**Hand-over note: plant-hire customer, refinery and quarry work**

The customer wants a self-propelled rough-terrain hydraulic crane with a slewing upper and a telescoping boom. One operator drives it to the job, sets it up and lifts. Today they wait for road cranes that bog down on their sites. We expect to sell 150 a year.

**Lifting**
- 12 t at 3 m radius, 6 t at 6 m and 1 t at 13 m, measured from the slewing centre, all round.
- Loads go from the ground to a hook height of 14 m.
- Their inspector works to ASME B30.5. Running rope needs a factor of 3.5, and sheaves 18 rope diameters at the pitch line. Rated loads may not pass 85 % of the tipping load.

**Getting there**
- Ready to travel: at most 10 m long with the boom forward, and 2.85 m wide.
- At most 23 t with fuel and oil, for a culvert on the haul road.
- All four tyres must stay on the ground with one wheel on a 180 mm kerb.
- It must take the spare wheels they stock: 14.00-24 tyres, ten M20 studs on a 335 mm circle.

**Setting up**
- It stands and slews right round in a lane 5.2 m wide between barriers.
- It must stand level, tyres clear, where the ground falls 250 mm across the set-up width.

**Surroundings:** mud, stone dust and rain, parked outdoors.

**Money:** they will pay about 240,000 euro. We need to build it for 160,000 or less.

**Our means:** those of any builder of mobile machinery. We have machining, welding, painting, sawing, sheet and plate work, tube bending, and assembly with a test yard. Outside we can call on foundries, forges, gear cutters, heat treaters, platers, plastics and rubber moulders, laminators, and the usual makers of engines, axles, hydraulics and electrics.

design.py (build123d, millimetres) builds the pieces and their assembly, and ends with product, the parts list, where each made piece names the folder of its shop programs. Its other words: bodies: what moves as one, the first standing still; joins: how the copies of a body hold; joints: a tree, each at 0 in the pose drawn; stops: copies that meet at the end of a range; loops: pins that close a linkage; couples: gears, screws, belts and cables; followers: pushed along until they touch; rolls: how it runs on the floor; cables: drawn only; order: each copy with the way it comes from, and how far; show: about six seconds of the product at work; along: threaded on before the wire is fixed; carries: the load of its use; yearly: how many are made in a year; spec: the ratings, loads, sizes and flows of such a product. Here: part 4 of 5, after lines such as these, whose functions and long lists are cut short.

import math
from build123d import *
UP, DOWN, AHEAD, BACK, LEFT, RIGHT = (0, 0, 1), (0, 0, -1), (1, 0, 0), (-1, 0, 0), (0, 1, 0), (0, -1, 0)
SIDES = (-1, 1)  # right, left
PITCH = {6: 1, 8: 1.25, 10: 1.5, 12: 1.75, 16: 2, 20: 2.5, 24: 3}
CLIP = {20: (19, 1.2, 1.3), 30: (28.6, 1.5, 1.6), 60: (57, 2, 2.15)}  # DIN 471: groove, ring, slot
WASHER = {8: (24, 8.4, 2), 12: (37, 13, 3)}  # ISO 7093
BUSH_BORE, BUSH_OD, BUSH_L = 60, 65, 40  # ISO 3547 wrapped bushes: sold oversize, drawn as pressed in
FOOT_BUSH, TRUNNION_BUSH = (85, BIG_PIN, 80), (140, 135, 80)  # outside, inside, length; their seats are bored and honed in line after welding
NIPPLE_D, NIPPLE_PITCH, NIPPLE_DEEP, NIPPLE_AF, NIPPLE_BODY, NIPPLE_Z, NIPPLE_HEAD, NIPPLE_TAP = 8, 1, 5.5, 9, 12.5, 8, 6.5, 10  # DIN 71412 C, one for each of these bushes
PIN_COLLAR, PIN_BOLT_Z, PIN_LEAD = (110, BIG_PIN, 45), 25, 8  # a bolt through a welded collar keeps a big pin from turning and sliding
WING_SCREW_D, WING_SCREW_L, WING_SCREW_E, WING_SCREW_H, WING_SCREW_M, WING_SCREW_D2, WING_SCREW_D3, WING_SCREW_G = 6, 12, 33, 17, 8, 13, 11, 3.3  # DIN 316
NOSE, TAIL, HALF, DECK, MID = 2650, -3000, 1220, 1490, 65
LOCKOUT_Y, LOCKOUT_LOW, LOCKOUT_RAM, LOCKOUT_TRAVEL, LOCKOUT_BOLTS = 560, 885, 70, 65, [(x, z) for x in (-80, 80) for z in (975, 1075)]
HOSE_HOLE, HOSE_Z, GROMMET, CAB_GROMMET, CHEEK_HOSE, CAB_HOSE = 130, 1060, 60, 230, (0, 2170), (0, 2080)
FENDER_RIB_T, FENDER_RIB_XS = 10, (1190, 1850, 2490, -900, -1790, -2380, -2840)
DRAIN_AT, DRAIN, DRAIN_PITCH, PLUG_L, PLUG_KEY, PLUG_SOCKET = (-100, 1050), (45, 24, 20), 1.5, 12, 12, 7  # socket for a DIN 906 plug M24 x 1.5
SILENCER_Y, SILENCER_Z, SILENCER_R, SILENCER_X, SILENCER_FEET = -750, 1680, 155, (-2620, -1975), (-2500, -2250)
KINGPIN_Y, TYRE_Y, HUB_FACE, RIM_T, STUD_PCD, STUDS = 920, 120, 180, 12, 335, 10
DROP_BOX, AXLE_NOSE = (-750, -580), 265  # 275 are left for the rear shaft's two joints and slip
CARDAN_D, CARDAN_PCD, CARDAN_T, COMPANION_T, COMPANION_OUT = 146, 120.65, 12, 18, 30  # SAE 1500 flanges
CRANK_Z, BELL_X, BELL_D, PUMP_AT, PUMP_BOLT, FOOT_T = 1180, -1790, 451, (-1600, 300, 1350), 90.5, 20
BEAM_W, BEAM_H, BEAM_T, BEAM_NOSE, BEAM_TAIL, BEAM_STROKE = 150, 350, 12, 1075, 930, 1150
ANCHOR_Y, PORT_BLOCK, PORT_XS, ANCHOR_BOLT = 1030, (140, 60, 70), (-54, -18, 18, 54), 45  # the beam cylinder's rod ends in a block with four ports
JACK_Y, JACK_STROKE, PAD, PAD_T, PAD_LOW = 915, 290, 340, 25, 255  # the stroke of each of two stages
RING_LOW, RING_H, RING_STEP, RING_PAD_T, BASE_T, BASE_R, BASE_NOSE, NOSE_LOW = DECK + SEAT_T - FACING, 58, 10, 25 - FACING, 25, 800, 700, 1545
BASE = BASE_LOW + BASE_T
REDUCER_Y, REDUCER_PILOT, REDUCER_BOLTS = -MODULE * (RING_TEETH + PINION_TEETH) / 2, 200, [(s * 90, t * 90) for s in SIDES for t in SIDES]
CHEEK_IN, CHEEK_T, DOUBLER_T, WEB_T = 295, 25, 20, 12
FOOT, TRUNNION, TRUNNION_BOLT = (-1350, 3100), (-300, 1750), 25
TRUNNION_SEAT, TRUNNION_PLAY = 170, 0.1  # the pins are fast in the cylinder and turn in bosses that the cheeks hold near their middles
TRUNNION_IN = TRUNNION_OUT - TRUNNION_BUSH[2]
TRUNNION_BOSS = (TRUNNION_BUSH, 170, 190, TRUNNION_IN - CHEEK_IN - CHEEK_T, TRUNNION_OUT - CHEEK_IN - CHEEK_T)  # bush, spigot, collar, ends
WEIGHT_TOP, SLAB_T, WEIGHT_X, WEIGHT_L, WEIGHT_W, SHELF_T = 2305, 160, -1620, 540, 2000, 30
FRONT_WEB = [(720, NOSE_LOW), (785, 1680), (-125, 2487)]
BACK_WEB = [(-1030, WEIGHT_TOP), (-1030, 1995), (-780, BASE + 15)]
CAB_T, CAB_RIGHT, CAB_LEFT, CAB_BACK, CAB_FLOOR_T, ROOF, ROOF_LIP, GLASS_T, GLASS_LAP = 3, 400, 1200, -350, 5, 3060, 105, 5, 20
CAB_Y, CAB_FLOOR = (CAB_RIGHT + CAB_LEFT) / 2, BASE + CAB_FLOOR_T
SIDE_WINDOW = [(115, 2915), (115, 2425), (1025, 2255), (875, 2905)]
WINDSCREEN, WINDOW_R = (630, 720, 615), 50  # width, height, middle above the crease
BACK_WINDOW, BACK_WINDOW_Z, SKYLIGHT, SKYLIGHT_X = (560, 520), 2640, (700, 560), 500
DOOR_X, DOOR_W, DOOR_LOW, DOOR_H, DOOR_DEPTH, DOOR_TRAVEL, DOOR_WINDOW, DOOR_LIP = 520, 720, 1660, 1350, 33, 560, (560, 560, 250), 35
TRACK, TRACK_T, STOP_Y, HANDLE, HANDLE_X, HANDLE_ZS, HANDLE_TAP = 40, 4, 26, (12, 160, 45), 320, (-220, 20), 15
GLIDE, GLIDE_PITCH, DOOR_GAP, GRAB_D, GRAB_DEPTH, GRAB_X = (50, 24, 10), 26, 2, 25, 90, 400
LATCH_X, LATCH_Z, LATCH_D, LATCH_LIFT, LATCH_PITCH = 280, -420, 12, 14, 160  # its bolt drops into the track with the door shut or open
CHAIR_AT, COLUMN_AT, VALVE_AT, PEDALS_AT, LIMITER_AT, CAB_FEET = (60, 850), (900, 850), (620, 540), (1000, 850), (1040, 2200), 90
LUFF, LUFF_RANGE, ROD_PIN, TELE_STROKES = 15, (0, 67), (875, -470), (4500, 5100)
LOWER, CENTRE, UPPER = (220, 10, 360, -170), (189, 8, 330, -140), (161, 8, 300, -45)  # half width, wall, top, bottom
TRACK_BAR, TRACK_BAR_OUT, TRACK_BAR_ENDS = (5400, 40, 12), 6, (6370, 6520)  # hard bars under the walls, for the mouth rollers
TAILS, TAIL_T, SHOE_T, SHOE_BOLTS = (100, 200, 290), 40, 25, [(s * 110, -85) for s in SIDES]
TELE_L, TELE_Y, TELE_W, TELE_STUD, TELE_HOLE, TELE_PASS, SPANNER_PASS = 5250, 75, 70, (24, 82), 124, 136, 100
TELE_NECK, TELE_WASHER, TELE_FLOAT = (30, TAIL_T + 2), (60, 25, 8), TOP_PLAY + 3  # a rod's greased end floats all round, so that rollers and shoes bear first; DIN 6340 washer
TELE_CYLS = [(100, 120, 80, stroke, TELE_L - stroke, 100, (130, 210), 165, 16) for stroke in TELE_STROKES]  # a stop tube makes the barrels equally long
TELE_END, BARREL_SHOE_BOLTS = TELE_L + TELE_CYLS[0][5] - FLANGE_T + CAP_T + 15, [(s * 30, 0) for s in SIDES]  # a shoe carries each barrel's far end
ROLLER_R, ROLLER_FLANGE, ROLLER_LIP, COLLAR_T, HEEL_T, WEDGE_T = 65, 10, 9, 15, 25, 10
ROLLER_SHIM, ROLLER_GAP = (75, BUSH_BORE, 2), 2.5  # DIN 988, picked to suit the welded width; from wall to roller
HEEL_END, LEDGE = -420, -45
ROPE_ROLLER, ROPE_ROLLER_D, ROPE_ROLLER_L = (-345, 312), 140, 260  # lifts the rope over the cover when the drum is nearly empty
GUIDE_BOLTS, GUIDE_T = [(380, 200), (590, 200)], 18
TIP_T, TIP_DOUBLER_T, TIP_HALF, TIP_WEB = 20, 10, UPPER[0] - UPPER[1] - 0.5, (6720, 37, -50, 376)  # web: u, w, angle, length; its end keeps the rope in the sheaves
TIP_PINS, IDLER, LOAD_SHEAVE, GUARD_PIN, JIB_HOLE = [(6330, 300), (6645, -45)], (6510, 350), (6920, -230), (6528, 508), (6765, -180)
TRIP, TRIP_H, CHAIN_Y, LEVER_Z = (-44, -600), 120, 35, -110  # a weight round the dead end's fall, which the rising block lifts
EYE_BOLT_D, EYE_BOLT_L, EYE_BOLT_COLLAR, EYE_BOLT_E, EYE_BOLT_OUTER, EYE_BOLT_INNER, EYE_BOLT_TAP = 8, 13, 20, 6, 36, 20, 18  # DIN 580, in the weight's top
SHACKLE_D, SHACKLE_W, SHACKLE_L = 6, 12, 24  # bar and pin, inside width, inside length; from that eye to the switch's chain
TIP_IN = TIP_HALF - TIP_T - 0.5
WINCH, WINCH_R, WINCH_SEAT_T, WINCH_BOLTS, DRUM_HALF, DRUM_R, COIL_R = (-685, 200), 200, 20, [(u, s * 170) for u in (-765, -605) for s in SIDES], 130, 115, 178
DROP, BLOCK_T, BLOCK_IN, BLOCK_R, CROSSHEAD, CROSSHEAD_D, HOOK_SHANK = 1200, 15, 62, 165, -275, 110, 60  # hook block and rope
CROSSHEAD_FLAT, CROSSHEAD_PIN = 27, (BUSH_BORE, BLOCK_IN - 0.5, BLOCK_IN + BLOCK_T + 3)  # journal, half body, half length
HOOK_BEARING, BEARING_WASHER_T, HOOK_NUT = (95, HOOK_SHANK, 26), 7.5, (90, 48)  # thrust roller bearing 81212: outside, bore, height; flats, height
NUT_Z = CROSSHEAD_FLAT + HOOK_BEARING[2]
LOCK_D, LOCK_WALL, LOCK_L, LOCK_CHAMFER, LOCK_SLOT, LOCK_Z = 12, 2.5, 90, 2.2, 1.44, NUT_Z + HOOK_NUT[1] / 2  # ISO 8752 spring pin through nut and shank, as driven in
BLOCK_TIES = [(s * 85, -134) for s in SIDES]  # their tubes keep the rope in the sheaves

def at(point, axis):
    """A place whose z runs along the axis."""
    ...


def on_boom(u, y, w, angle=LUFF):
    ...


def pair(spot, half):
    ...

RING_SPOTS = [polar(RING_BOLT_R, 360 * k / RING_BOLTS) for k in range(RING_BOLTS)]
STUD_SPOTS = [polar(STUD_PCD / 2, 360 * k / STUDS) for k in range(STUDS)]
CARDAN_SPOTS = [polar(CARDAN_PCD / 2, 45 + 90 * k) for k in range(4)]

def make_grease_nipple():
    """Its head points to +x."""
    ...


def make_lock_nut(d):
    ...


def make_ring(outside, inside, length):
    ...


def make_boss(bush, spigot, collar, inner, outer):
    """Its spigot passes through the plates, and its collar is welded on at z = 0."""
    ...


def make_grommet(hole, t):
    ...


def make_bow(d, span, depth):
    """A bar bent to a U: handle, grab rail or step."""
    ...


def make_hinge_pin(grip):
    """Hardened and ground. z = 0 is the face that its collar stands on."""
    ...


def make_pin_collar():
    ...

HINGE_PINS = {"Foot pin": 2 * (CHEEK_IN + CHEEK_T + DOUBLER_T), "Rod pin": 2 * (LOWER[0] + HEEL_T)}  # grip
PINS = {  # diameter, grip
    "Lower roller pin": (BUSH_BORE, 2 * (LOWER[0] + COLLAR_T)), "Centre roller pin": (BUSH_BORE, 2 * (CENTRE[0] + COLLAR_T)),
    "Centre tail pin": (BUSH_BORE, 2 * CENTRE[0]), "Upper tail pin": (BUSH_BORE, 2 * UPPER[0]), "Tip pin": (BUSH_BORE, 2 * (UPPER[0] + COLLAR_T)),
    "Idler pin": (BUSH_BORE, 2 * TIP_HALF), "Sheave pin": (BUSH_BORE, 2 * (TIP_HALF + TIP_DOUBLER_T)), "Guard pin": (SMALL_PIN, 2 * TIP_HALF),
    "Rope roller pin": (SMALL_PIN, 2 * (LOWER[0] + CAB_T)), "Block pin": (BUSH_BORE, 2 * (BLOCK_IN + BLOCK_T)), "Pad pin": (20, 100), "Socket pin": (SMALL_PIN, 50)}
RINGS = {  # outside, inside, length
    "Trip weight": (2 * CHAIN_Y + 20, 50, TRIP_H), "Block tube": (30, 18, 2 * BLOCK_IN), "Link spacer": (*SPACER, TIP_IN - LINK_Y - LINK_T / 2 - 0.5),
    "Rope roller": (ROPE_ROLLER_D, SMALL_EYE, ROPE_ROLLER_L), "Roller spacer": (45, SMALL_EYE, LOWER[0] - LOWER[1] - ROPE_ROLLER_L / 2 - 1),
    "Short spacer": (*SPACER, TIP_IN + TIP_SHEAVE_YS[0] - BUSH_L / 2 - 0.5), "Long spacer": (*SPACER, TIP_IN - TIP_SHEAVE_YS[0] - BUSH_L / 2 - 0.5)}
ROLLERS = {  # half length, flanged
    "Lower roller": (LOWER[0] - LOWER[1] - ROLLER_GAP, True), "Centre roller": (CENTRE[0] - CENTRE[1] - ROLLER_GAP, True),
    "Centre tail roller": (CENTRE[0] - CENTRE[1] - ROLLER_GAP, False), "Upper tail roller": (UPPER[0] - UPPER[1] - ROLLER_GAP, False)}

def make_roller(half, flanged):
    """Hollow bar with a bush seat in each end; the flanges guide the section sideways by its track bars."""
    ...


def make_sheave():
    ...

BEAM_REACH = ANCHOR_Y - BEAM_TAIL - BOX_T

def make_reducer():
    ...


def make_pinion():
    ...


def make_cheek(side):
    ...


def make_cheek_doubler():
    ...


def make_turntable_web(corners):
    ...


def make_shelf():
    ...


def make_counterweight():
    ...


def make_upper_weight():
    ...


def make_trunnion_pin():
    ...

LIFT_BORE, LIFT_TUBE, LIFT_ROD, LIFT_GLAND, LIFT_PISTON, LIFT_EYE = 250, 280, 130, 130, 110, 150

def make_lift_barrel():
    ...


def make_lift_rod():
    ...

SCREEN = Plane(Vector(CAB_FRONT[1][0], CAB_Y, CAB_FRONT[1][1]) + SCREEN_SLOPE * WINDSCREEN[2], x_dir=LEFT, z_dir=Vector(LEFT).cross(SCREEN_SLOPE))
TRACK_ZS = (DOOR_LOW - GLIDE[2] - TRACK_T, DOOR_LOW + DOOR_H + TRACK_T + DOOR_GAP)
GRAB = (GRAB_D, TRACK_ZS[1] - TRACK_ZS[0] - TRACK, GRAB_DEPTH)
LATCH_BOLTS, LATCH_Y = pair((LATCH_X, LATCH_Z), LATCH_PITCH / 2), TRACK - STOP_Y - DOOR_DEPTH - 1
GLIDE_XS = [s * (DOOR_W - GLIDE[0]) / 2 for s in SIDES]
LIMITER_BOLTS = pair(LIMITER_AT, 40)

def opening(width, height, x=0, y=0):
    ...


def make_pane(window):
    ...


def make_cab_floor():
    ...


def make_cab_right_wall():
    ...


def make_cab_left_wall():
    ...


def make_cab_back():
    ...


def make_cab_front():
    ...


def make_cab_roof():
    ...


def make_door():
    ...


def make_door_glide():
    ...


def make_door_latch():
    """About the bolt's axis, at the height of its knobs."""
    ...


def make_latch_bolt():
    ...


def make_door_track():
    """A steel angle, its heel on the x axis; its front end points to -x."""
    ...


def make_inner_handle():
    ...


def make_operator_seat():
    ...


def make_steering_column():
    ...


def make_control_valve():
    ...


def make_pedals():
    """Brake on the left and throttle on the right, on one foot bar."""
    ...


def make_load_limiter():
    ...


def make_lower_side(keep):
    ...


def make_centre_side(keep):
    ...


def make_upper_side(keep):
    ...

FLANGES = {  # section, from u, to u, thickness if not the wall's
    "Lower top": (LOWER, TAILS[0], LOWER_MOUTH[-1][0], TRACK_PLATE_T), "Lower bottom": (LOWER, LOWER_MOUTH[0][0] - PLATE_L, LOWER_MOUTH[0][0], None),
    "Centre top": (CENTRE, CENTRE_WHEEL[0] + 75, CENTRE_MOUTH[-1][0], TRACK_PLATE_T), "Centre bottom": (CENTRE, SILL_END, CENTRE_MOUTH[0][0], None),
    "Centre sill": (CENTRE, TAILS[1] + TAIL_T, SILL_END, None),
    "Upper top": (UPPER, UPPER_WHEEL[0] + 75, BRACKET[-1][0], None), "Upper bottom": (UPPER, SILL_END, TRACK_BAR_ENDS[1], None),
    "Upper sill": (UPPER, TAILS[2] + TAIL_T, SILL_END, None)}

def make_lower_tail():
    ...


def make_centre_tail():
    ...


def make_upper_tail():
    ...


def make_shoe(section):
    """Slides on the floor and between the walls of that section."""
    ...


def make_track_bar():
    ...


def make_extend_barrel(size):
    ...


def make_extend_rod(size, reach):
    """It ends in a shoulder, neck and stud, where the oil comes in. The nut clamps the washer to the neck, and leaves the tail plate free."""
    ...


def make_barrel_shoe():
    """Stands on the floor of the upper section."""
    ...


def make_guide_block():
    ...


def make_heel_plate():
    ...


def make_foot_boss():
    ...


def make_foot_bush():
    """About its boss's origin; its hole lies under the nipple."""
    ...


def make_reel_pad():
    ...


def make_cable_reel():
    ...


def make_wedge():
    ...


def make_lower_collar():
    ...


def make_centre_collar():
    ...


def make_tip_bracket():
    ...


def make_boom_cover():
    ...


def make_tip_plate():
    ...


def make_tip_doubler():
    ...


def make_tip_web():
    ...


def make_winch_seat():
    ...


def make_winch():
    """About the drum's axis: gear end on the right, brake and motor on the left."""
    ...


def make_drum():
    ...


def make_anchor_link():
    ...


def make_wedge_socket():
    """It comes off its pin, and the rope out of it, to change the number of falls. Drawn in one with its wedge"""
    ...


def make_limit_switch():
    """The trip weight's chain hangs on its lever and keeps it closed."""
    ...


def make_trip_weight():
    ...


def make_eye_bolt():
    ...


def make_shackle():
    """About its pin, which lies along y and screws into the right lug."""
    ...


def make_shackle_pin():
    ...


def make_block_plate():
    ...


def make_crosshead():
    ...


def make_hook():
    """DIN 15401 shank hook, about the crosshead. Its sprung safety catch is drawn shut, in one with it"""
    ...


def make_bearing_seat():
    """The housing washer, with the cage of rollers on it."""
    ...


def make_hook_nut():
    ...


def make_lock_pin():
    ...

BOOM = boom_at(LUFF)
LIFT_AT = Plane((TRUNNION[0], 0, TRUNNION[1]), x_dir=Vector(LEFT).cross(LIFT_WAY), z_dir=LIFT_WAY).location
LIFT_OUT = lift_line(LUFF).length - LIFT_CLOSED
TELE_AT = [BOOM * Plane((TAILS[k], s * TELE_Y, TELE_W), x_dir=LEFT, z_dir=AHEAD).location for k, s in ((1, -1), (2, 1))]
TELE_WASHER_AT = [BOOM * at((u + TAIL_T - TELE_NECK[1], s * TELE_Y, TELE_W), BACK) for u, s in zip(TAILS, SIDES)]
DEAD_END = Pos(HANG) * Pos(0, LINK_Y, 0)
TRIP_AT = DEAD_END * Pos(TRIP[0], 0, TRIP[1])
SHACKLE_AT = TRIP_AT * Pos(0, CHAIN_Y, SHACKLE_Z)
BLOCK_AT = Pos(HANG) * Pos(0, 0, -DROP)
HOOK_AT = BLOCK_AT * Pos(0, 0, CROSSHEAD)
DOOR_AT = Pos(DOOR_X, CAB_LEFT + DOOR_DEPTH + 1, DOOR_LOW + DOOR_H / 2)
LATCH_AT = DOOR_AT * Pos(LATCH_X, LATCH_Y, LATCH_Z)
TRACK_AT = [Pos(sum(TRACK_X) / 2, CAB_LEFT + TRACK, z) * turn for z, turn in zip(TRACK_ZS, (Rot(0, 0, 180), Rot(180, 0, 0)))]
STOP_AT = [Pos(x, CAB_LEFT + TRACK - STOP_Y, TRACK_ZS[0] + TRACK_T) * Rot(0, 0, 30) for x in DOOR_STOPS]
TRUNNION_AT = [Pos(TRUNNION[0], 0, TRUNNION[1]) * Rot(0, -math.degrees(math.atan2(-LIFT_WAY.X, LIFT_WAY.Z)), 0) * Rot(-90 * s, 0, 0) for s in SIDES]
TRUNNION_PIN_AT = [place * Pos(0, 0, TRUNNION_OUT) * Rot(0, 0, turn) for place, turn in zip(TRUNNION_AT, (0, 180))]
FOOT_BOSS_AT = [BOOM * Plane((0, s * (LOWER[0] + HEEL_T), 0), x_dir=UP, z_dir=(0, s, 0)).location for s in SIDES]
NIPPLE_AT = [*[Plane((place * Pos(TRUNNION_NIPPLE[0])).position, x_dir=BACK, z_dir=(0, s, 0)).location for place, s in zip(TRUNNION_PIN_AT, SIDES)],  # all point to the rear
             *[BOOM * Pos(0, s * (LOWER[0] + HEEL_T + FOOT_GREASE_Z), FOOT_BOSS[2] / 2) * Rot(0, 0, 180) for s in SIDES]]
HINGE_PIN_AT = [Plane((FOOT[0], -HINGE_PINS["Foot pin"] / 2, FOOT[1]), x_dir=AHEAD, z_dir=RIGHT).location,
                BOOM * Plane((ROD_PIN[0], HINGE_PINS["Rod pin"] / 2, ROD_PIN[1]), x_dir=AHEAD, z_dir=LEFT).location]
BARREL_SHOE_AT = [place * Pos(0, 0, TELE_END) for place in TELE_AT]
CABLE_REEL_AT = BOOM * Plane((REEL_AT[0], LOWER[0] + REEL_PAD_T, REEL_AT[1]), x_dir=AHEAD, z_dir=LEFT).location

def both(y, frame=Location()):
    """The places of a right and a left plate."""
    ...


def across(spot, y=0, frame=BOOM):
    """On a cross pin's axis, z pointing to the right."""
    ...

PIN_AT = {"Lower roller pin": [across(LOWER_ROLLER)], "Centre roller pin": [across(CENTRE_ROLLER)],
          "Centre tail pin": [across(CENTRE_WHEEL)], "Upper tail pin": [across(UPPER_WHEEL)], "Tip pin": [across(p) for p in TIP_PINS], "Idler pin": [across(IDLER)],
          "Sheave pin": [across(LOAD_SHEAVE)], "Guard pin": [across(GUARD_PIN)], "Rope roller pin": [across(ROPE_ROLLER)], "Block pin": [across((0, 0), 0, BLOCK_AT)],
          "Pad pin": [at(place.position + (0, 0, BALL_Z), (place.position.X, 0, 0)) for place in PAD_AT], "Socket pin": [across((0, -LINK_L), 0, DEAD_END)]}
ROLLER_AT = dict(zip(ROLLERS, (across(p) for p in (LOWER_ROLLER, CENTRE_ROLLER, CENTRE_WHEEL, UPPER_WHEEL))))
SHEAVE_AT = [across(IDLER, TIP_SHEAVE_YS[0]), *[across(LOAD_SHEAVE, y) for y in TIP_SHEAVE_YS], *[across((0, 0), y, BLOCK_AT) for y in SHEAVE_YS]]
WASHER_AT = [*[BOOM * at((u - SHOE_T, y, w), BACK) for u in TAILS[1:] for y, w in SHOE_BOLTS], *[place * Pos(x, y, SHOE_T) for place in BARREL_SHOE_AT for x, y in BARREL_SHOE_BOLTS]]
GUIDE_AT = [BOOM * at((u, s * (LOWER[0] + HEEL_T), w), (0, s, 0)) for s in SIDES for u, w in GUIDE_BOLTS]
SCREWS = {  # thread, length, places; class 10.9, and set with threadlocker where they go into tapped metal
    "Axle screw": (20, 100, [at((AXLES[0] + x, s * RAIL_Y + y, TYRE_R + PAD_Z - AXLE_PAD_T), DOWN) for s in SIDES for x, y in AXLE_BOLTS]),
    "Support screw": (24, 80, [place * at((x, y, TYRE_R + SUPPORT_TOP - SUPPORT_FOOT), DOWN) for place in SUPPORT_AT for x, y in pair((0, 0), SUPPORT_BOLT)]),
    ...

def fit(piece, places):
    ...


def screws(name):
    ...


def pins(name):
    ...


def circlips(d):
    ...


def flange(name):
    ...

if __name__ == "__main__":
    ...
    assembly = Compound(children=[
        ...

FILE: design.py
        Pos(0, CHEEK_IN + CHEEK_T / 2, 0) * make_cheek(1),  # Left cheek-1
        at((CHEEK_HOSE[0], -CHEEK_IN, CHEEK_HOSE[1]), LEFT) * make_grommet(GROMMET, CHEEK_T),  # Cheek grommet-1
        at((CAB_HOSE[0], CAB_RIGHT + CAB_T, CAB_HOSE[1]), LEFT) * make_grommet(CAB_GROMMET, CAB_RIGHT + CAB_T - CHEEK_IN),  # Cab grommet-1
        *fit(make_cheek_doubler(), both(CHEEK_IN + CHEEK_T + DOUBLER_T / 2)),  # Cheek doubler
        *fit(make_boss(*TRUNNION_BOSS), [place * Pos(0, 0, CHEEK_IN + CHEEK_T) for place in TRUNNION_AT]),  # Trunnion boss

        *fit(make_ring(*TRUNNION_BUSH), [place * Pos(0, 0, TRUNNION_IN) for place in TRUNNION_AT]),  # Trunnion bush
        make_turntable_web(FRONT_WEB),  # Front web-1
        make_turntable_web(BACK_WEB),  # Back web-1
        Pos(0, 0, WEIGHT_TOP + SHELF_T / 2) * make_shelf(),  # Shelf-1
        Pos(WEIGHT_X, 0, WEIGHT_TOP - SLAB_T) * make_counterweight(),  # Counterweight-1
        Pos(WEIGHT_X, 0, WEIGHT_TOP) * make_upper_weight(),  # Upper weight-1
        Pos(0, REDUCER_Y, BASE) * make_reducer(),  # Swing reducer-1
        Pos(0, REDUCER_Y, BASE) * make_pinion(),  # Swing pinion-1
        LIFT_AT * make_lift_barrel(),  # Lift barrel-1
        LIFT_AT * Pos(0, 0, LIFT_OUT) * make_lift_rod(),  # Lift rod-1
        *fit(make_trunnion_pin(), TRUNNION_PIN_AT),  # Trunnion pin
        *fit(make_grease_nipple(), NIPPLE_AT),  # Grease nipple
        Pos(0, 0, BASE + CAB_FLOOR_T / 2) * make_cab_floor(),  # Cab floor-1
        Pos(0, CAB_RIGHT + CAB_T / 2, 0) * make_cab_right_wall(),  # Cab right wall-1
        Pos(0, CAB_LEFT - CAB_T / 2, 0) * make_cab_left_wall(),  # Cab left wall-1
        Pos(CAB_BACK + CAB_T / 2, 0, 0) * make_cab_back(),  # Cab back-1
        make_cab_front(),  # Cab front-1
        make_cab_roof(),  # Cab roof-1
        Plane.XZ.offset(-CAB_RIGHT).location * make_pane([(*c, WINDOW_R) for c in SIDE_WINDOW]),  # Side pane-1
        SCREEN.location * make_pane(opening(*WINDSCREEN[:2])),  # Windscreen-1
        Plane.YZ.offset(CAB_BACK - GLASS_T).location * make_pane(opening(*BACK_WINDOW, CAB_Y, BACK_WINDOW_Z)),  # Back pane-1
        Pos(SKYLIGHT_X, CAB_Y, ROOF) * make_pane(opening(*SKYLIGHT)),  # Skylight-1
        DOOR_AT * make_door(),  # Door-1
        DOOR_AT * Plane.XZ.offset(-GLASS_T).location * make_pane(opening(*DOOR_WINDOW[:2], 0, DOOR_WINDOW[2])),  # Door pane-1
        DOOR_AT * Pos(HANDLE_X, 0, HANDLE_ZS[0]) * make_bow(*HANDLE),  # Door handle-1
        DOOR_AT * Pos(HANDLE_X, -CAB_T, HANDLE_ZS[1]) * Rot(0, 0, 180) * make_inner_handle(),  # Inner handle-1
        *fit(make_door_glide(), [DOOR_AT * Pos(x, LATCH_Y, -DOOR_H / 2) for x in GLIDE_XS]),  # Door glide
        LATCH_AT * make_door_latch(),  # Door latch-1
        LATCH_AT * make_latch_bolt(),  # Latch bolt-1
        *fit(make_door_track(), TRACK_AT),  # Door track
        *fit(make_bow(*GRAB), [Pos(DOOR_X + s * GRAB_X, CAB_LEFT + TRACK, sum(TRACK_ZS) / 2) for s in SIDES]),  # Grab rail
        *fit(make_lock_nut(10), [place * at((0, 0, -TRACK_T), DOWN) for place in STOP_AT]),  # Stop nut
        Pos(*CHAIR_AT, CAB_FLOOR) * make_operator_seat(),  # Operator seat-1
        Pos(*COLUMN_AT, CAB_FLOOR) * make_steering_column(),  # Steering column-1
        Pos(*VALVE_AT, CAB_FLOOR) * make_control_valve(),  # Control valve-1
        Pos(*PEDALS_AT, CAB_FLOOR) * make_pedals(),  # Pedals-1
        make_load_limiter(),  # Load limiter-1
        *fit(make_lower_side(Keep.TOP), both(LOWER[0] - LOWER[1] / 2, BOOM)),  # Lower side
        *fit(make_lower_side(Keep.BOTTOM), both(LOWER[0] - LOWER[1] / 2, BOOM)),  # Lower side end
        *fit(make_centre_side(Keep.TOP), both(CENTRE[0] - CENTRE[1] / 2, BOOM)),  # Centre side
        *fit(make_centre_side(Keep.BOTTOM), both(CENTRE[0] - CENTRE[1] / 2, BOOM)),  # Centre side end
        *fit(make_upper_side(Keep.TOP), both(UPPER[0] - UPPER[1] / 2, BOOM)),  # Upper side
        *fit(make_upper_side(Keep.BOTTOM), both(UPPER[0] - UPPER[1] / 2, BOOM)),  # Upper side end
        flange("Lower top"),  # Lower top-1
        flange("Lower bottom"),  # Lower bottom-1
        flange("Centre top"),  # Centre top-1
        flange("Centre bottom"),  # Centre bottom-1
        flange("Centre sill"),  # Centre sill-1
        flange("Upper top"),  # Upper top-1
        flange("Upper bottom"),  # Upper bottom-1
        flange("Upper sill"),  # Upper sill-1
        *fit(make_track_bar(), [place for (half, *_, w), u in zip((CENTRE, UPPER), TRACK_BAR_ENDS) for place in both(half + TRACK_BAR_OUT - TRACK_BAR[1] / 2, BOOM * Pos(u, 0, w))]),  # Track bar
        BOOM * Pos(TAILS[0] + TAIL_T / 2, 0, 0) * make_lower_tail(),  # Lower tail-1
        BOOM * Pos(TAILS[1] + TAIL_T / 2, 0, 0) * make_centre_tail(),  # Centre tail-1
        BOOM * Pos(TAILS[2] + TAIL_T / 2, 0, 0) * make_upper_tail(),  # Upper tail-1

        BOOM * Pos(TAILS[1] - SHOE_T / 2, 0, 0) * make_shoe(LOWER),  # Centre shoe-1
        BOOM * Pos(TAILS[2] - SHOE_T / 2, 0, 0) * make_shoe(CENTRE),  # Upper shoe-1
        *fit(make_barrel_shoe(), BARREL_SHOE_AT),  # Barrel shoe
        *fit(make_ring(*WASHER[12]), WASHER_AT),  # Shoe washer
        *fit(make_ring(*WASHER[8]), GUIDE_AT),  # Guide washer
        *fit(make_guide_block(), both(LOWER[0] - LOWER[1] - GUIDE_T / 2, BOOM)),  # Guide block
        *fit(make_heel_plate(), both(LOWER[0] + HEEL_T / 2, BOOM)),  # Heel plate
        *fit(make_foot_boss(), FOOT_BOSS_AT),  # Foot boss
        *fit(make_foot_bush(), FOOT_BOSS_AT),  # Foot bush
        *fit(make_wedge(), both(LOWER[0] + WEDGE_T / 2, BOOM)),  # Wedge
        *fit(make_lower_collar(), both(LOWER[0] + COLLAR_T / 2, BOOM)),  # Lower collar
        *fit(make_centre_collar(), both(CENTRE[0] + COLLAR_T / 2, BOOM)),  # Centre collar
        *fit(make_tip_bracket(), both(UPPER[0] + COLLAR_T / 2, BOOM)),  # Tip bracket
        BOOM * make_boom_cover(),  # Boom cover-1
        CABLE_REEL_AT * make_reel_pad(),  # Reel pad-1
        CABLE_REEL_AT * make_cable_reel(),  # Cable reel-1
        across(ROPE_ROLLER, ROPE_ROLLER_L / 2) * make_ring(*RINGS["Rope roller"]),  # Rope roller-1
        *fit(make_ring(*RINGS["Roller spacer"]), [BOOM * at((ROPE_ROLLER[0], s * (ROPE_ROLLER_L / 2 + 0.5), ROPE_ROLLER[1]), (0, s, 0)) for s in SIDES]),  # Roller spacer
        TELE_AT[0] * make_extend_barrel(TELE_CYLS[0]),  # Centre extend barrel-1
        TELE_AT[1] * make_extend_barrel(TELE_CYLS[1]),  # Upper extend barrel-1
        TELE_AT[0] * make_extend_rod(TELE_CYLS[0], TAILS[1] - TAILS[0] - TAIL_T),  # Centre extend rod-1
        TELE_AT[1] * make_extend_rod(TELE_CYLS[1], TAILS[2] - TAILS[1] - TAIL_T),  # Upper extend rod-1
        *fit(make_ring(*TELE_WASHER), TELE_WASHER_AT),  # Extend washer
        *fit(make_lock_nut(24), [place * Pos(0, 0, TELE_WASHER[2]) for place in TELE_WASHER_AT]),  # Extend nut
        ROLLER_AT["Lower roller"] * make_roller(*ROLLERS["Lower roller"]),  # Lower roller-1
        ROLLER_AT["Centre roller"] * make_roller(*ROLLERS["Centre roller"]),  # Centre roller-1
        ROLLER_AT["Centre tail roller"] * make_roller(*ROLLERS["Centre tail roller"]),  # Centre tail roller-1
        ROLLER_AT["Upper tail roller"] * make_roller(*ROLLERS["Upper tail roller"]),  # Upper tail roller-1
        *fit(make_ring(BUSH_OD, BUSH_BORE, BUSH_L), [ROLLER_AT[n] * Pos(0, 0, z) for n, (half, _) in ROLLERS.items() for z in (half - BUSH_L, -half)]),  # Roller bush
        *fit(make_ring(*ROLLER_SHIM), [ROLLER_AT[n] * Pos(0, 0, z) for n, (half, _) in ROLLERS.items() for z in (half, -half - ROLLER_SHIM[2])]),  # Roller shim
        *fit(make_tip_plate(), both(TIP_HALF - TIP_T / 2, BOOM)),  # Tip plate
        *fit(make_tip_doubler(), both(TIP_HALF + TIP_DOUBLER_T / 2, BOOM)),  # Tip doubler
        BOOM * Pos(TIP_WEB[0], 0, TIP_WEB[1]) * Rot(0, -TIP_WEB[2], 0) * make_tip_web(),  # Tip web-1
        *fit(make_sheave(), SHEAVE_AT),  # Sheave
        *fit(make_ring(BUSH_OD, BUSH_BORE, BUSH_L), [place * Pos(0, 0, -BUSH_L / 2) for place in SHEAVE_AT]),  # Sheave bush
        *fit(make_ring(*RINGS["Short spacer"]), [across(p, RINGS["Short spacer"][2] - TIP_IN) for p in (IDLER, LOAD_SHEAVE)]),  # Short spacer
        across(IDLER, TIP_IN) * make_ring(*RINGS["Long spacer"]),  # Long spacer-1
        across(LOAD_SHEAVE, TIP_IN) * make_ring(*RINGS["Link spacer"]),  # Link spacer-1
        DEAD_END * make_anchor_link(),  # Anchor link-1
        DEAD_END * make_wedge_socket(),  # Wedge socket-1
        DEAD_END * make_limit_switch(),  # Limit switch-1
        TRIP_AT * Pos(0, 0, -TRIP_H) * make_trip_weight(),  # Trip weight-1
        TRIP_AT * Pos(0, CHAIN_Y, 0) * make_eye_bolt(),  # Eye bolt-1
        SHACKLE_AT * make_shackle(),  # Shackle-1
        SHACKLE_AT * make_shackle_pin(),  # Shackle pin-1
        BOOM * Pos(0, 0, LEDGE + WINCH_SEAT_T / 2) * make_winch_seat(),  # Winch seat-1
        BOOM * Pos(WINCH[0], 0, WINCH[1]) * make_winch(),  # Winch-1
        across(WINCH) * make_drum(),  # Drum-1
        across(WINCH, DRUM_HALF - 14) * make_ring(2 * COIL_R, 2 * DRUM_R, 2 * DRUM_HALF - 28),  # Rope-1
        *fit(make_block_plate(), both(BLOCK_IN + BLOCK_T / 2, BLOCK_AT)),  # Block plate
        *fit(make_ring(*RINGS["Block tube"]), [across(p, BLOCK_IN, BLOCK_AT) for p in BLOCK_TIES]),  # Block tube
        *fit(make_lock_nut(16), [BLOCK_AT * at((x, BLOCK_IN + BLOCK_T, z), LEFT) for x, z in BLOCK_TIES]),  # Block nut
        HOOK_AT * make_crosshead(),  # Crosshead-1
        HOOK_AT * make_hook(),  # Hook-1
        HOOK_AT * Pos(0, 0, CROSSHEAD_FLAT) * make_bearing_seat(),  # Bearing seat-1
        HOOK_AT * Pos(0, 0, NUT_Z - BEARING_WASHER_T) * make_ring(*HOOK_BEARING[:2], BEARING_WASHER_T),  # Bearing washer-1
        HOOK_AT * make_hook_nut(),  # Hook nut-1
        HOOK_AT * at((LOCK_L / 2, 0, LOCK_Z), AHEAD) * make_lock_pin(),  # Lock pin-1
        HINGE_PIN_AT[0] * make_hinge_pin(HINGE_PINS["Foot pin"]),  # Foot pin-1
        HINGE_PIN_AT[1] * make_hinge_pin(HINGE_PINS["Rod pin"]),  # Rod pin-1
        *fit(make_pin_collar(), HINGE_PIN_AT),  # Pin collar
        *fit(make_lock_nut(16), [place * at((PIN_COLLAR[0] / 2, 0, PIN_BOLT_Z), AHEAD) for place in HINGE_PIN_AT]),  # Pin nut
        *pins("Lower roller pin"),  # Lower roller pin
        *pins("Centre roller pin"),  # Centre roller pin
        *pins("Centre tail pin"),  # Centre tail pin
        *pins("Upper tail pin"),  # Upper tail pin
        *pins("Tip pin"),  # Tip pin
        *pins("Idler pin"),  # Idler pin
        *pins("Sheave pin"),  # Sheave pin
        *pins("Guard pin"),  # Guard pin
        *pins("Rope roller pin"),  # Rope roller pin
        *pins("Block pin"),  # Block pin
        *pins("Pad pin"),  # Pad pin
        *pins("Socket pin"),  # Socket pin
        *circlips(20),  # Circlip 20
        *circlips(30),  # Circlip 30
        *circlips(60),  # Circlip 60
        *screws("Axle screw"),  # Axle screw
        *screws("Support screw"),  # Support screw
        *screws("Lockout screw"),  # Lockout screw
        *screws("Shaft screw"),  # Shaft screw
        *screws("Floor screw"),  # Floor screw
        *screws("Pump screw"),  # Pump screw
        *screws("Tank screw"),  # Tank screw
        *screws("Tank cover screw"),  # Tank cover screw
        *screws("Fender screw"),  # Fender screw
        *screws("Deck screw"),  # Deck screw
        *screws("Silencer screw"),  # Silencer screw
        *screws("Beam cylinder screw"),  # Beam cylinder screw
        *screws("Anchor screw"),  # Anchor screw
        *screws("Jack screw"),  # Jack screw
        *screws("Gear screw"),  # Gear screw
        *screws("Ring screw"),  # Ring screw
        *screws("Reducer screw"),  # Reducer screw
        *screws("Weight screw"),  # Weight screw
        *screws("Trunnion screw"),  # Trunnion screw
        *screws("Pin bolt"),  # Pin bolt
        *screws("Cab screw"),  # Cab screw
        *screws("Fitting screw"),  # Fitting screw
        *screws("Door stop"),  # Door stop
        *screws("Door screw"),  # Door screw
        *screws("Limiter screw"),  # Limiter screw
        *screws("Extend cylinder screw"),  # Extend cylinder screw
        *screws("Shoe screw"),  # Shoe screw
        *screws("Guide screw"),  # Guide screw
        *screws("Boom cover screw"),  # Boom cover screw
        *screws("Winch screw"),  # Winch screw
        *screws("Reel screw"),  # Reel screw
        *screws("Switch screw"),  # Switch screw
        *screws("Block screw"),  # Block screw
    ])


# ---- The product
S355, S235, ALLOY, WEAR, WHITE, BLACK = "structural steel S355", "mild steel S235", "alloy steel 42CrMo4", "wear steel 450 HB", "#e9e7df paint", "#1e1e20 paint"


def made(material, finish, *names):
    return {name: {"folder": name.lower().replace(" ", "_"), "material": material, "finish": finish} for name in names}


def bought(title, finish, material="steel", **kilos):
    return {name.replace("_", " "): {"bought": title, "finish": finish, "material": material, "grams": round(1000 * kg)} for name, kg in kilos.items()}


def threads(d, starts, way, length, male=False, pitch=None):
    return [{"male": male, "d": d, "pitch": pitch or PITCH.get(d, 5.5), "from": list(p), "to": list(Vector(p) + Vector(way) * length)} for p in starts]


def n(name, *numbers):
    """Copies of a piece: one number, or first and last."""
    return [f"{name}-{k}" for k in range(numbers[0], numbers[-1] + 1)]


def one(*names):
    return [f"{name}-1" for name in names]


def two(*names):
    return [copy for name in names for copy in n(name, 1, 2)]


def every(*names):
    return [copy for name in names for copy in n(name, 1, len(SCREWS[name][2]))]


def clip_of(name, k=1):
    d = PINS[name][0]
    row = [(pin, i + 1) for pin in PINS if PINS[pin][0] == d for i in range(len(PIN_AT[pin]))]
    return f"Circlip {d}-{row.index((name, k)) + 1}"


def pinned(*names):
    return [copy for name in names for k in range(1, len(PIN_AT[name]) + 1) for copy in (f"{name}-{k}", clip_of(name, k))]


def weld(firsts, seconds):
    return [[a, b, "weld"] for a in firsts for b in seconds]  # MAG; the bevels of the boom's butt welds are not drawn


def weld_pairs(*chain):
    return [[f"{a}-{k}", f"{b}-{k}", "weld"] for a, b in zip(chain, chain[1:]) for k in (1, 2)]


def put(copies, way=UP, travel=400):
    return {"put": [copies] if isinstance(copies, str) else copies, "from": list(way), "travel": travel}


def group(name, steps, way=UP, travel=400, path=None):
    return [{"group": name, "steps": steps}, {"put": [f"@{name}"], "path": path} if path else put(f"@{name}", way, travel)]


def drive(name, first=1, last=None, way_out=lambda place, axis: []):
    """Screws go in along their axes; way_out gives the moves that bring one there. Those that come the same way share a step."""
    _, length, places = SCREWS[name]
    paths = {}
    for k in range(first, (last or len(places)) + 1):
        axis = Plane(places[k - 1]).z_dir
        path = [axis * (length + 15), *way_out(places[k - 1].position, axis)]
        paths.setdefault(tuple(tuple(round(v, 3) + 0 for v in move) for move in path), []).append(f"{name}-{k}")
    return [{"put": copies, "path": [list(move) for move in path]} for path, copies in paths.items()]


def straight(place, axis):
    return [axis * 900]


def under_skirt(place, axis):
    return [(0, 0, -350), (0, math.copysign(900, place.Y), 0)]


def between_cheeks(place, axis):
    return [((TRUNNION[0] + 130 - place.X) * (place.X > -100 and abs(place.Y) < CHEEK_IN), 0, 20), (0, 0, 1700)]


def by_door(place, axis):
    return [(0, 0, 110), (DOOR_X - 200 - place.X, 0, 0), (0, 1000, 0)]


def pin_in(name, k=1, way=RIGHT, further=30):
    return [put(f"{name}-{k}", way, PINS[name][1] + further), put(clip_of(name, k), -Vector(way), 30)]


def bolt_pin(k):
    return [*drive("Pin bolt", k, k), put(f"Pin nut-{k}", Plane(HINGE_PIN_AT[k - 1]).x_dir, 50)]


def sides(name, travel=300):
    return [put(f"{name}-1", RIGHT, travel), put(f"{name}-2", LEFT, travel)]


def hinge(name, on, point, axis, **more):
    return {"name": name, "type": "hinge", "on": on, "moves": name, "at": list(point), "axis": list(axis), **more}


def slide(name, on, point, axis, span, holds_by=None, **more):
    return {**hinge(name, on, point, axis), "type": "slide", "range": list(span), **({"holds_by": holds_by} if holds_by else {}), **more}


ALONG, ABOVE = on_boom(1, 0, 0) - on_boom(0, 0, 0), on_boom(0, 0, 1) - on_boom(0, 0, 0)
FOUR, WAYS = range(1, 5), (RIGHT, LEFT, RIGHT, LEFT)
LEG = [f"{end} {side}" for end in ("front", "rear") for side in ("right", "left")]
SHEAVE_ON = ["upper section"] * 4 + ["hook block"] * 3
ROLLER_ON = dict(zip(ROLLERS, ("boom", "centre section", "centre section", "upper section")))
BUSH_STRIP = "mild steel strip with sintered bronze and PTFE lining"
CHEEKS, BUMPERS = one("Right cheek", "Left cheek"), one("Front bumper", "Rear bumper")
RAIL_RIBS = [n("Fender rib", k * len(FENDER_RIB_XS) + 1, (k + 1) * len(FENDER_RIB_XS)) for k in (0, 1)]
AXLE_UNIT, WHEEL_UNIT = "planetary steering drive axle 20:1 with brakes, steering cylinder and track rods, 12 t travelling, 25 t standing", "wheel 10.00-24 with lugged tyre 14.00-24, ten holes on PCD 335"
GEARBOX_UNIT, PUMP_UNIT = "powershift transmission with converter, drop box, spring parking brake and SAE C pump drive", "tandem gear pump, SAE C, 14-tooth spline, 190 bar"
LOCKOUT_UNIT, LATCH_UNIT = f"axle lockout ram {LOCKOUT_RAM} x {2 * LOCKOUT_TRAVEL}, side mounted, 350 bar", "drop bolt door latch 12 mm, with knobs inside and out"
HOOK_BEARING_UNIT = "cylindrical roller thrust bearing 81212, 60 x 95 x 26, greased, C0 480 kN"
BEAM_UNIT = f"hydraulic cylinder 50/30 x {BEAM_STROKE} with hold valve, two feed-through tubes and port block, front flange, 138 bar"
JACK_UNIT = f"two-stage double-acting jack cylinder 110/85 x {2 * JACK_STROKE} with ball end and hold valve, 138 bar, holds 350 bar"
LIFT_UNIT = f"trunnion hydraulic cylinder {LIFT_BORE}/{LIFT_ROD} with bushed eye, hold valve and two pressure transducers, 190 bar"
CENTRE_UNIT, UPPER_UNIT = (f"hydraulic cylinder 100/80 x {stroke} with hold valve{extra}, front flange, 210 bar" for stroke, extra in zip(TELE_STROKES, (", stop tube and two feed-through tubes", "")))

pieces = {
    **made(S355, BLACK, "Frame floor", "Rail", "Cross plate", "Ring seat", "Axle seat", "Pivot beam", "Tow eye", "Tow gusset", "Fender rib", "Block plate"),

    **made(S355, WHITE, "Box face", "Box bottom", "Box top", "Box yoke", "Box divider", "Box anchor", "Beam", "Beam tail", "Pad", "Pad socket", "Turntable base",
           "Ring pad", "Drive pin", "Lock sleeve", "Right cheek", "Left cheek", "Cheek doubler", "Trunnion boss", "Pin collar", "Shelf", "Tank back", "Reel pad",
           "Lower side", "Centre side", "Upper side", "Lower side end", "Centre side end", "Upper side end", *FLANGES,
           "Lower tail", "Centre tail", "Upper tail", "Heel plate", "Foot boss", "Wedge", "Lower collar", "Centre collar",
           "Tip bracket", "Tip plate", "Tip doubler", "Tip web", "Winch seat"),
    **made(S235, WHITE, "Front bumper", "Rear bumper", "Tank port", "Step", "Stirrup", "Front right fender", "Front left fender", "Rear right fender", "Rear left fender",
           "Tank shell", "Tank baffle", "Tank face", "Tank lid", "Tank cover", "Drain socket", "Front deck", "Rear deck", "Deck hatch", "Hood", "Right hood side", "Left hood side",
           "Hood panel", "Hood handle", "Exhaust pipe", "Beam cover", "Gear guard", "Grab rail",
           "Front web", "Back web", "Cab floor", "Cab right wall", "Cab left wall", "Cab back", "Cab front", "Cab roof", "Door", "Door handle", "Inner handle", "Door track", "Boom cover"),
    **made(S235, BLACK, "Counterweight", "Upper weight"), **made("ductile iron", BLACK, "Sheave"), **made(WEAR, WHITE, "Track bar", "Wear bar"),
    **made(ALLOY, "zinc steel", *PINS, "Crosshead"), **made(ALLOY, "chrome", *HINGE_PINS, "Trunnion pin"),
    **made(ALLOY, "blackened steel", *ROLLERS),
    **made(S235, "zinc steel", "Block tube", "Trip weight"), **made(S355, "zinc steel", "Anchor link"), **made("rubber NBR", "black rubber", "Tank gasket"),
    **made("PA6", "black plastic", "Short spacer", "Long spacer", "Link spacer", "Rope roller", "Roller spacer"),
    **made("acetal (POM)", "black plastic", "Centre shoe", "Upper shoe", "Barrel shoe", "Guide block", "Door glide"),
    **{name: {"bought": f"ISO4017 M{d}x{length}"} for name, (d, length, _) in SCREWS.items()},
    **{name: {"bought": f"ISO10511 M{d}"} for name, d in (("Extend nut", 24), ("Block nut", 16), ("Pin nut", 16), ("Stop nut", 10))},
    "Wheel nut": {"bought": "ISO4032 M20"},
    **{f"Circlip {d}": {"bought": f"shaft circlip DIN 471 {d} x {t}, groove {groove} x {slot}", "material": "spring steel", "finish": "blackened spring steel", "flexible": True}
       for d, (groove, t, slot) in CLIP.items()},
    **bought("wrapped composite bush 60 x 65 x 40", "tin-plated steel", BUSH_STRIP, Roller_bush=0.147, Sheave_bush=0.147),
    **bought("shim ring DIN 988 60 x 75 x 2", "steel", Roller_shim=0.025),
    **bought("wrapped steel-backed bronze bush 80 x 85 x 80 with grease pockets and hole, 65 MPa moving", "bronze", "mild steel strip with sintered bronze lining", Foot_bush=0.42),
    **bought("wrapped bronze bush 135 x 140 x 80 with grease pockets", "bronze", "bronze", Trunnion_bush=0.74),
    **bought("grease nipple M8x1, DIN 71412 C, 90 degrees", "zinc steel", "zinc steel", Grease_nipple=0.009),
    **bought("wing screw M6 x 12, DIN 316, zinc steel", "zinc steel", "malleable iron and steel 4.6", Wing_screw=0.0135),
    **bought("taper screw plug DIN906 M24x1.5, steel, hexagon socket 12", "zinc steel", Drain_plug=0.0323),
    **bought("weld-on locking bolt 25 x 50, lift 32, with T-handle and rest position", "blackened steel", Beam_pin=0.5, Beam_pin_case=0.4),
    **bought("weld-on locking bolt 40 x 150, lift 40, with T-handle and rest position", "blackened steel", Swing_lock=1.8, Swing_lock_case=0.6),
    **bought(LATCH_UNIT, "zinc steel", Door_latch=0.5, Latch_bolt=0.3),
    **bought("large or penny washer ISO7093 M12, 37 x 3, zinc steel", "zinc steel", "mild steel", Shoe_washer=0.022),
    **bought("large or penny washer ISO7093 M8, 24 x 2, zinc steel", "zinc steel", "mild steel", Guide_washer=0.006),
    **bought("heavy washer DIN 6340 M24, 25 x 60 x 8, hardened", "blackened steel", Extend_washer=0.146),
    **bought("hose grommet, 60 mm hole in 25 mm plate", "black rubber", "rubber NBR", Rail_grommet=0.05, Yoke_grommet=0.05, Cheek_grommet=0.05),
    **bought("hose grommet, 60 mm hole in 12 mm plate", "black rubber", "rubber NBR", Floor_grommet=0.04),
    **bought("double-wall hose grommet, 170 mm holes", "black rubber", "rubber NBR", Cab_grommet=0.5),
    **bought("sealed head lamp 12 V 55 W in rubber grommet", "#30343a plastic", "rubber", Head_lamp=1),
    **bought("sealed tail lamp 12 V 21 W in rubber grommet", "#701510 plastic", "rubber", Tail_lamp=0.8),
    **bought("sealed signal lamp 12 V 21 W in rubber grommet", "#30343a plastic", "rubber", Signal_lamp=0.5),
    **bought("push-in filler cap with breather and dipstick", "black plastic", "rubber NBR", Filler_cap=0.2),
    **bought("exhaust silencer, 76 mm inlet", BLACK, Silencer=22),
    **bought("diesel engine 95 kW with air cleaner, starter and alternator", "dark grey paint", Engine=480),
    **bought(GEARBOX_UNIT, BLACK, Transmission=410, Output_shaft=12, Pump_drive=1.4),
    **bought(PUMP_UNIT, "dark grey paint", Pump=39, Pump_shaft=1),
    **bought("radiator with oil cooler, fan cowl and baffles", BLACK, Radiator=70),
    **bought("battery 12 V 180 Ah in box, with isolator and 40 A breaker", "black plastic", "PP", Battery=48),
    **bought("solenoid valve bank, eight sections, the last a lock valve for the rear axle, 12 V, relief 138 bar", "dark grey paint", Outrigger_valve=28),
    **bought("two brake accumulators 3 l with charging valve, 138 bar", "dark grey paint", Brake_accumulators=26),
    **bought("hydraulic return filter 10 micron with bypass, 250 l/min", "dark grey paint", Return_filter=12),
    **bought("cardan shaft, SAE 1500 flanges, long", BLACK, Front_shaft=30), **bought("cardan shaft, SAE 1500 flanges, short-coupled, with slip joint", BLACK, Rear_shaft=11),
    **bought(AXLE_UNIT, BLACK, Axle=375, Axle_pinion=4, Axle_support=15, Knuckle=55, Steering_rod=20, Track_rod=3), **bought(AXLE_UNIT, WHITE, Hub=85),
    **bought(LOCKOUT_UNIT, BLACK, Lockout_barrel=12), **bought(LOCKOUT_UNIT, "chrome", Lockout_ram=6.5),
    **bought(WHEEL_UNIT, BLACK, Rim=75), **bought(WHEEL_UNIT, "black rubber", "rubber", Tyre=150),
    **bought(BEAM_UNIT, BLACK, Beam_barrel=14), **bought(BEAM_UNIT, "chrome", Beam_rod=11),
    **bought(JACK_UNIT, BLACK, Jack_barrel=18), **bought(JACK_UNIT, "chrome", Jack_sleeve=10, Jack_rod=15),
    **bought(LIFT_UNIT, BLACK, Lift_barrel=245), **bought(LIFT_UNIT, "chrome", Lift_rod=200),
    **bought(CENTRE_UNIT, BLACK, Centre_extend_barrel=170), **bought(CENTRE_UNIT, "chrome", Centre_extend_rod=110),
    **bought(UPPER_UNIT, BLACK, Upper_extend_barrel=160), **bought(UPPER_UNIT, "chrome", Upper_extend_rod=110),
    **bought("four-point ball slewing bearing, outer gear module 12 x 95", "blackened steel", Slew_gear=80, Slew_ring=88),
    **bought("rotary manifold, twelve ports, with 32-way collector ring", "dark grey paint", Manifold_spool=35, Manifold_case=20),
    **bought("planetary swing reducer with hydraulic motor and brake, pinion module 12 x 14", WHITE, Swing_reducer=130, Swing_pinion=20),
    **bought("planetary hydraulic winch with spring brake and last-turns switch, 29 kN line pull", WHITE, Winch=150, Drum=60),
    **bought("wire rope 12.7 mm 6x19, 91 m, 102 kN", "blackened steel", Rope=62),
    **bought("forged shank hook DIN 15401, 20 t, with nut and safety catch", BLACK, ALLOY, Hook=18, Hook_nut=1.5),
    **bought(HOOK_BEARING_UNIT, "steel", "bearing steel", Bearing_seat=0.42, Bearing_washer=0.22),
    **bought("open wedge socket for 13 mm rope", "zinc steel", "cast steel", Wedge_socket=2.6),
    **bought("anti-two-block limit switch 12 V, with lever and chain", "dark grey paint", "aluminium", Limit_switch=0.6),
    **bought("eye bolt DIN580 M8, 140 kg, steel C15E, zinc-plated", "zinc steel", "forged steel C15E", Eye_bolt=0.047),
    **bought("D shackle 6 mm with screw pin, 100 kg", "zinc steel", Shackle=0.02, Shackle_pin=0.008),
    **bought("spring cable reel 12 V, 17 m, with length and angle sensors", "dark grey paint", Cable_reel=9.5),  # 14.6 m are out with the boom open
    **bought("load moment limiter 12 V, with display, alarm and cut-out relay", "black plastic", "ABS", Load_limiter=1.2),
    **bought("slotted spring pin ISO 8752 12 x 90, heavy duty, 104.1 kN", "oiled spring steel", "spring steel", Lock_pin=0.05),
    **{name: {"bought": f"toughened glass 5 mm, {name.lower()}", "finish": "clear", "material": "glass"} for name in ("Side pane", "Windscreen", "Back pane", "Skylight", "Door pane")},
    **bought("operator's suspension seat", "black plastic", Operator_seat=25),
    **bought("hydrostatic steering column with wheel, gear selector, parking brake switch and fused switch panel", "black plastic", Steering_column=14),
    **bought("two-circuit power brake valve with pedal, and electric throttle pedal 12 V, on one foot bar", BLACK, Pedals=11),
    **bought("four-spool lever control valve with flow divider and 12 V cut-out solenoids, relief 190 bar", "dark grey paint", Control_valve=45)}
pieces["Silencer"]["threads"] = threads(12, [(x, 0, DECK) for x in SILENCER_FEET], UP, 25)
pieces["Transmission"]["threads"] = threads(16, [Vector(PUMP_AT) + (0, 0, s * PUMP_BOLT) for s in SIDES], BACK, 35)
pieces["Hub"]["threads"] = threads(20, [(x, y, HUB_FACE) for x, y in STUD_SPOTS], UP, 40, True)
pieces["Output shaft"]["threads"] = [t for x, s in zip(DROP_BOX, SIDES) for t in threads(12, [(x + s * COMPANION_OUT, y, z) for y, z in CARDAN_SPOTS], (-s, 0, 0), COMPANION_T)]
pieces["Axle pinion"]["threads"] = threads(12, [(-AXLE_NOSE - COMPANION_OUT, y, z) for y, z in CARDAN_SPOTS], AHEAD, COMPANION_T)
pieces["Wing screw"]["threads"] = threads(WING_SCREW_D, [(0, 0, 0)], DOWN, WING_SCREW_L, True)
pieces["Drain plug"]["threads"] = threads(DRAIN[1], [(0, 0, 0)], DOWN, PLUG_L, True, DRAIN_PITCH)
pieces["Beam rod"]["threads"] = threads(16, [(s * ANCHOR_BOLT, -PORT_BLOCK[2] / 2, -BEAM_REACH) for s in SIDES], LEFT, PORT_BLOCK[2] / 2)
pieces["Lift barrel"]["threads"] = [t for s in SIDES for t in threads(16, [(k * TRUNNION_BOLT, s * TRUNNION_SEAT, 0) for k in SIDES], (0, -s, 0), 35)]
pieces["Door latch"]["threads"] = threads(6, [(x, -CAB_T - LATCH_Y, z) for x, z in pair((0, 0), LATCH_PITCH / 2)], RIGHT, 10)
pieces["Load limiter"]["threads"] = threads(6, [(x, CAB_LEFT - CAB_T, z) for x, z in LIMITER_BOLTS], RIGHT, 12)
pieces["Centre extend barrel"]["threads"] = pieces["Upper extend barrel"]["threads"] = threads(12, [(x, y, TELE_END) for x, y in BARREL_SHOE_BOLTS], DOWN, 24)
pieces["Centre extend rod"]["threads"] = threads(TELE_STUD[0], [(0, 0, TAILS[0] + TAIL_T - TAILS[1] - TELE_NECK[1])], DOWN, TELE_STUD[1] - TELE_NECK[1], True)
pieces["Upper extend rod"]["threads"] = threads(TELE_STUD[0], [(0, 0, TAILS[1] + TAIL_T - TAILS[2] - TELE_NECK[1])], DOWN, TELE_STUD[1] - TELE_NECK[1], True)
pieces["Slew ring"]["threads"] = threads(20, [(x, y, RING_H + RING_STEP) for x, y in RING_SPOTS], DOWN, 45)
pieces["Winch"]["threads"] = threads(20, [(u - WINCH[0], y, LEDGE + WINCH_SEAT_T - WINCH[1]) for u, y in WINCH_BOLTS], UP, 40)
pieces["Eye bolt"]["threads"] = threads(EYE_BOLT_D, [(0, 0, 0)], DOWN, EYE_BOLT_L, True)
for name in ("Shackle", "Shackle pin"):
    pieces[name]["threads"] = threads(SHACKLE_D, [(0, 0.5 - SHACKLE_W / 2, 0)], RIGHT, SHACKLE_D + 1, name == "Shackle pin")
pieces["Grease nipple"]["threads"] = threads(NIPPLE_D, [(0, 0, 0)], DOWN, NIPPLE_DEEP, True, NIPPLE_PITCH)
pieces["Hook"]["threads"] = threads(HOOK_SHANK, [(0, 0, NUT_Z - 3)], UP, HOOK_NUT[1] + 8, True)
pieces["Hook nut"]["threads"] = threads(HOOK_SHANK, [(0, 0, NUT_Z)], UP, HOOK_NUT[1])

bodies = {
    "carrier": one("Frame floor"),
    "upper": one("Slew ring", "Turntable base", "Ring pad", "Drive pin", "Lock sleeve", "Gear guard", "Front web", "Back web", "Shelf", "Counterweight", "Upper weight", "Swing reducer",
                 "Cab floor", "Swing lock case", "Cab right wall", "Cab left wall", "Cab back", "Cab front", "Cab roof", "Side pane", "Windscreen", "Back pane", "Skylight",
                 "Operator seat", "Steering column", "Control valve", "Pedals", "Load limiter", "Cheek grommet", "Cab grommet", "Foot pin", "Pin collar", "Pin bolt", "Pin nut")
    + CHEEKS + two("Cheek doubler", "Trunnion boss", "Trunnion bush", "Door track", "Grab rail", "Stop nut")
    + every("Ring screw", "Reducer screw", "Weight screw", "Cab screw", "Fitting screw", "Limiter screw", "Door stop"),
    "pinion": one("Swing pinion"), "manifold case": one("Manifold case"), "swing lock": one("Swing lock"),
    "door": one("Door", "Door pane", "Door handle", "Inner handle", "Door latch") + two("Door glide") + every("Door screw"), "latch": one("Latch bolt"),
    "lift barrel": one("Lift barrel") + two("Trunnion pin", "Grease nipple") + every("Trunnion screw"), "lift rod": one("Lift rod"),
    "boom": one("Lower top", "Lower bottom", "Lower tail", "Boom cover", "Centre extend rod", "Extend washer", "Extend nut", "Winch seat", "Winch", "Reel pad", "Cable reel", "Rod pin")
    + two("Lower side", "Lower side end", "Guide block", "Heel plate", "Foot boss", "Foot bush", "Wedge", "Lower collar", "Roller spacer") + n("Guide washer", 1, 4) + n("Grease nipple", 3, 4)
    + ["Pin collar-2", "Pin bolt-2", "Pin nut-2"] + pinned("Lower roller pin", "Rope roller pin") + every("Guide screw", "Boom cover screw", "Winch screw", "Reel screw"),
    "centre section": one("Centre top", "Centre bottom", "Centre sill", "Centre tail", "Centre shoe", "Barrel shoe", "Centre extend barrel", "Upper extend rod") + ["Extend washer-2", "Extend nut-2"]
    + two("Centre side", "Centre side end", "Centre collar", "Track bar", "Extend cylinder screw", "Shoe washer", "Shoe screw") + n("Shoe washer", 5, 6) + n("Shoe screw", 5, 6)
    + pinned("Centre roller pin", "Centre tail pin"),
    "upper section": one("Upper top", "Upper bottom", "Upper sill", "Upper tail", "Upper shoe", "Tip web", "Long spacer", "Link spacer", "Upper extend barrel") + ["Barrel shoe-2"]
    + n("Track bar", 3, 4) + n("Extend cylinder screw", 3, 4) + [f"Shoe {name}-{k}" for name in ("washer", "screw") for k in (3, 4, 7, 8)]
    + two("Upper side", "Upper side end", "Tip bracket", "Tip plate", "Tip doubler", "Short spacer") + pinned("Upper tail pin", "Tip pin", "Idler pin", "Sheave pin", "Guard pin"),
    "dead end": one("Anchor link", "Wedge socket", "Limit switch", "Trip weight", "Eye bolt", "Shackle", "Shackle pin") + pinned("Socket pin") + every("Switch screw"),
    "drum": one("Drum", "Rope"), "rope roller": one("Rope roller"),
    "hook block": two("Block plate", "Block tube", "Block nut", "Block screw") + pinned("Block pin"),
    "crosshead": one("Crosshead", "Bearing seat"), "hook": one("Hook", "Bearing washer", "Hook nut", "Lock pin"),
    **{name.lower(): one(name) + n("Roller bush", 2 * k + 1, 2 * k + 2) + n("Roller shim", 2 * k + 1, 2 * k + 2) for k, name in enumerate(ROLLERS)},
    **{f"sheave {k}": [f"Sheave-{k}", f"Sheave bush-{k}"] for k in range(1, 8)},
    "drive line": one("Output shaft", "Front shaft", "Rear shaft") + two("Axle pinion") + every("Shaft screw"), "pump drive": one("Pump drive", "Pump shaft"),
    "rear axle": ["Axle-2"], "right lockout": ["Lockout ram-1"], "left lockout": ["Lockout ram-2"], "front steering": ["Steering rod-1"], "rear steering": ["Steering rod-2"]}
AXLE_ON = {"front": "carrier", "rear": "rear axle"}
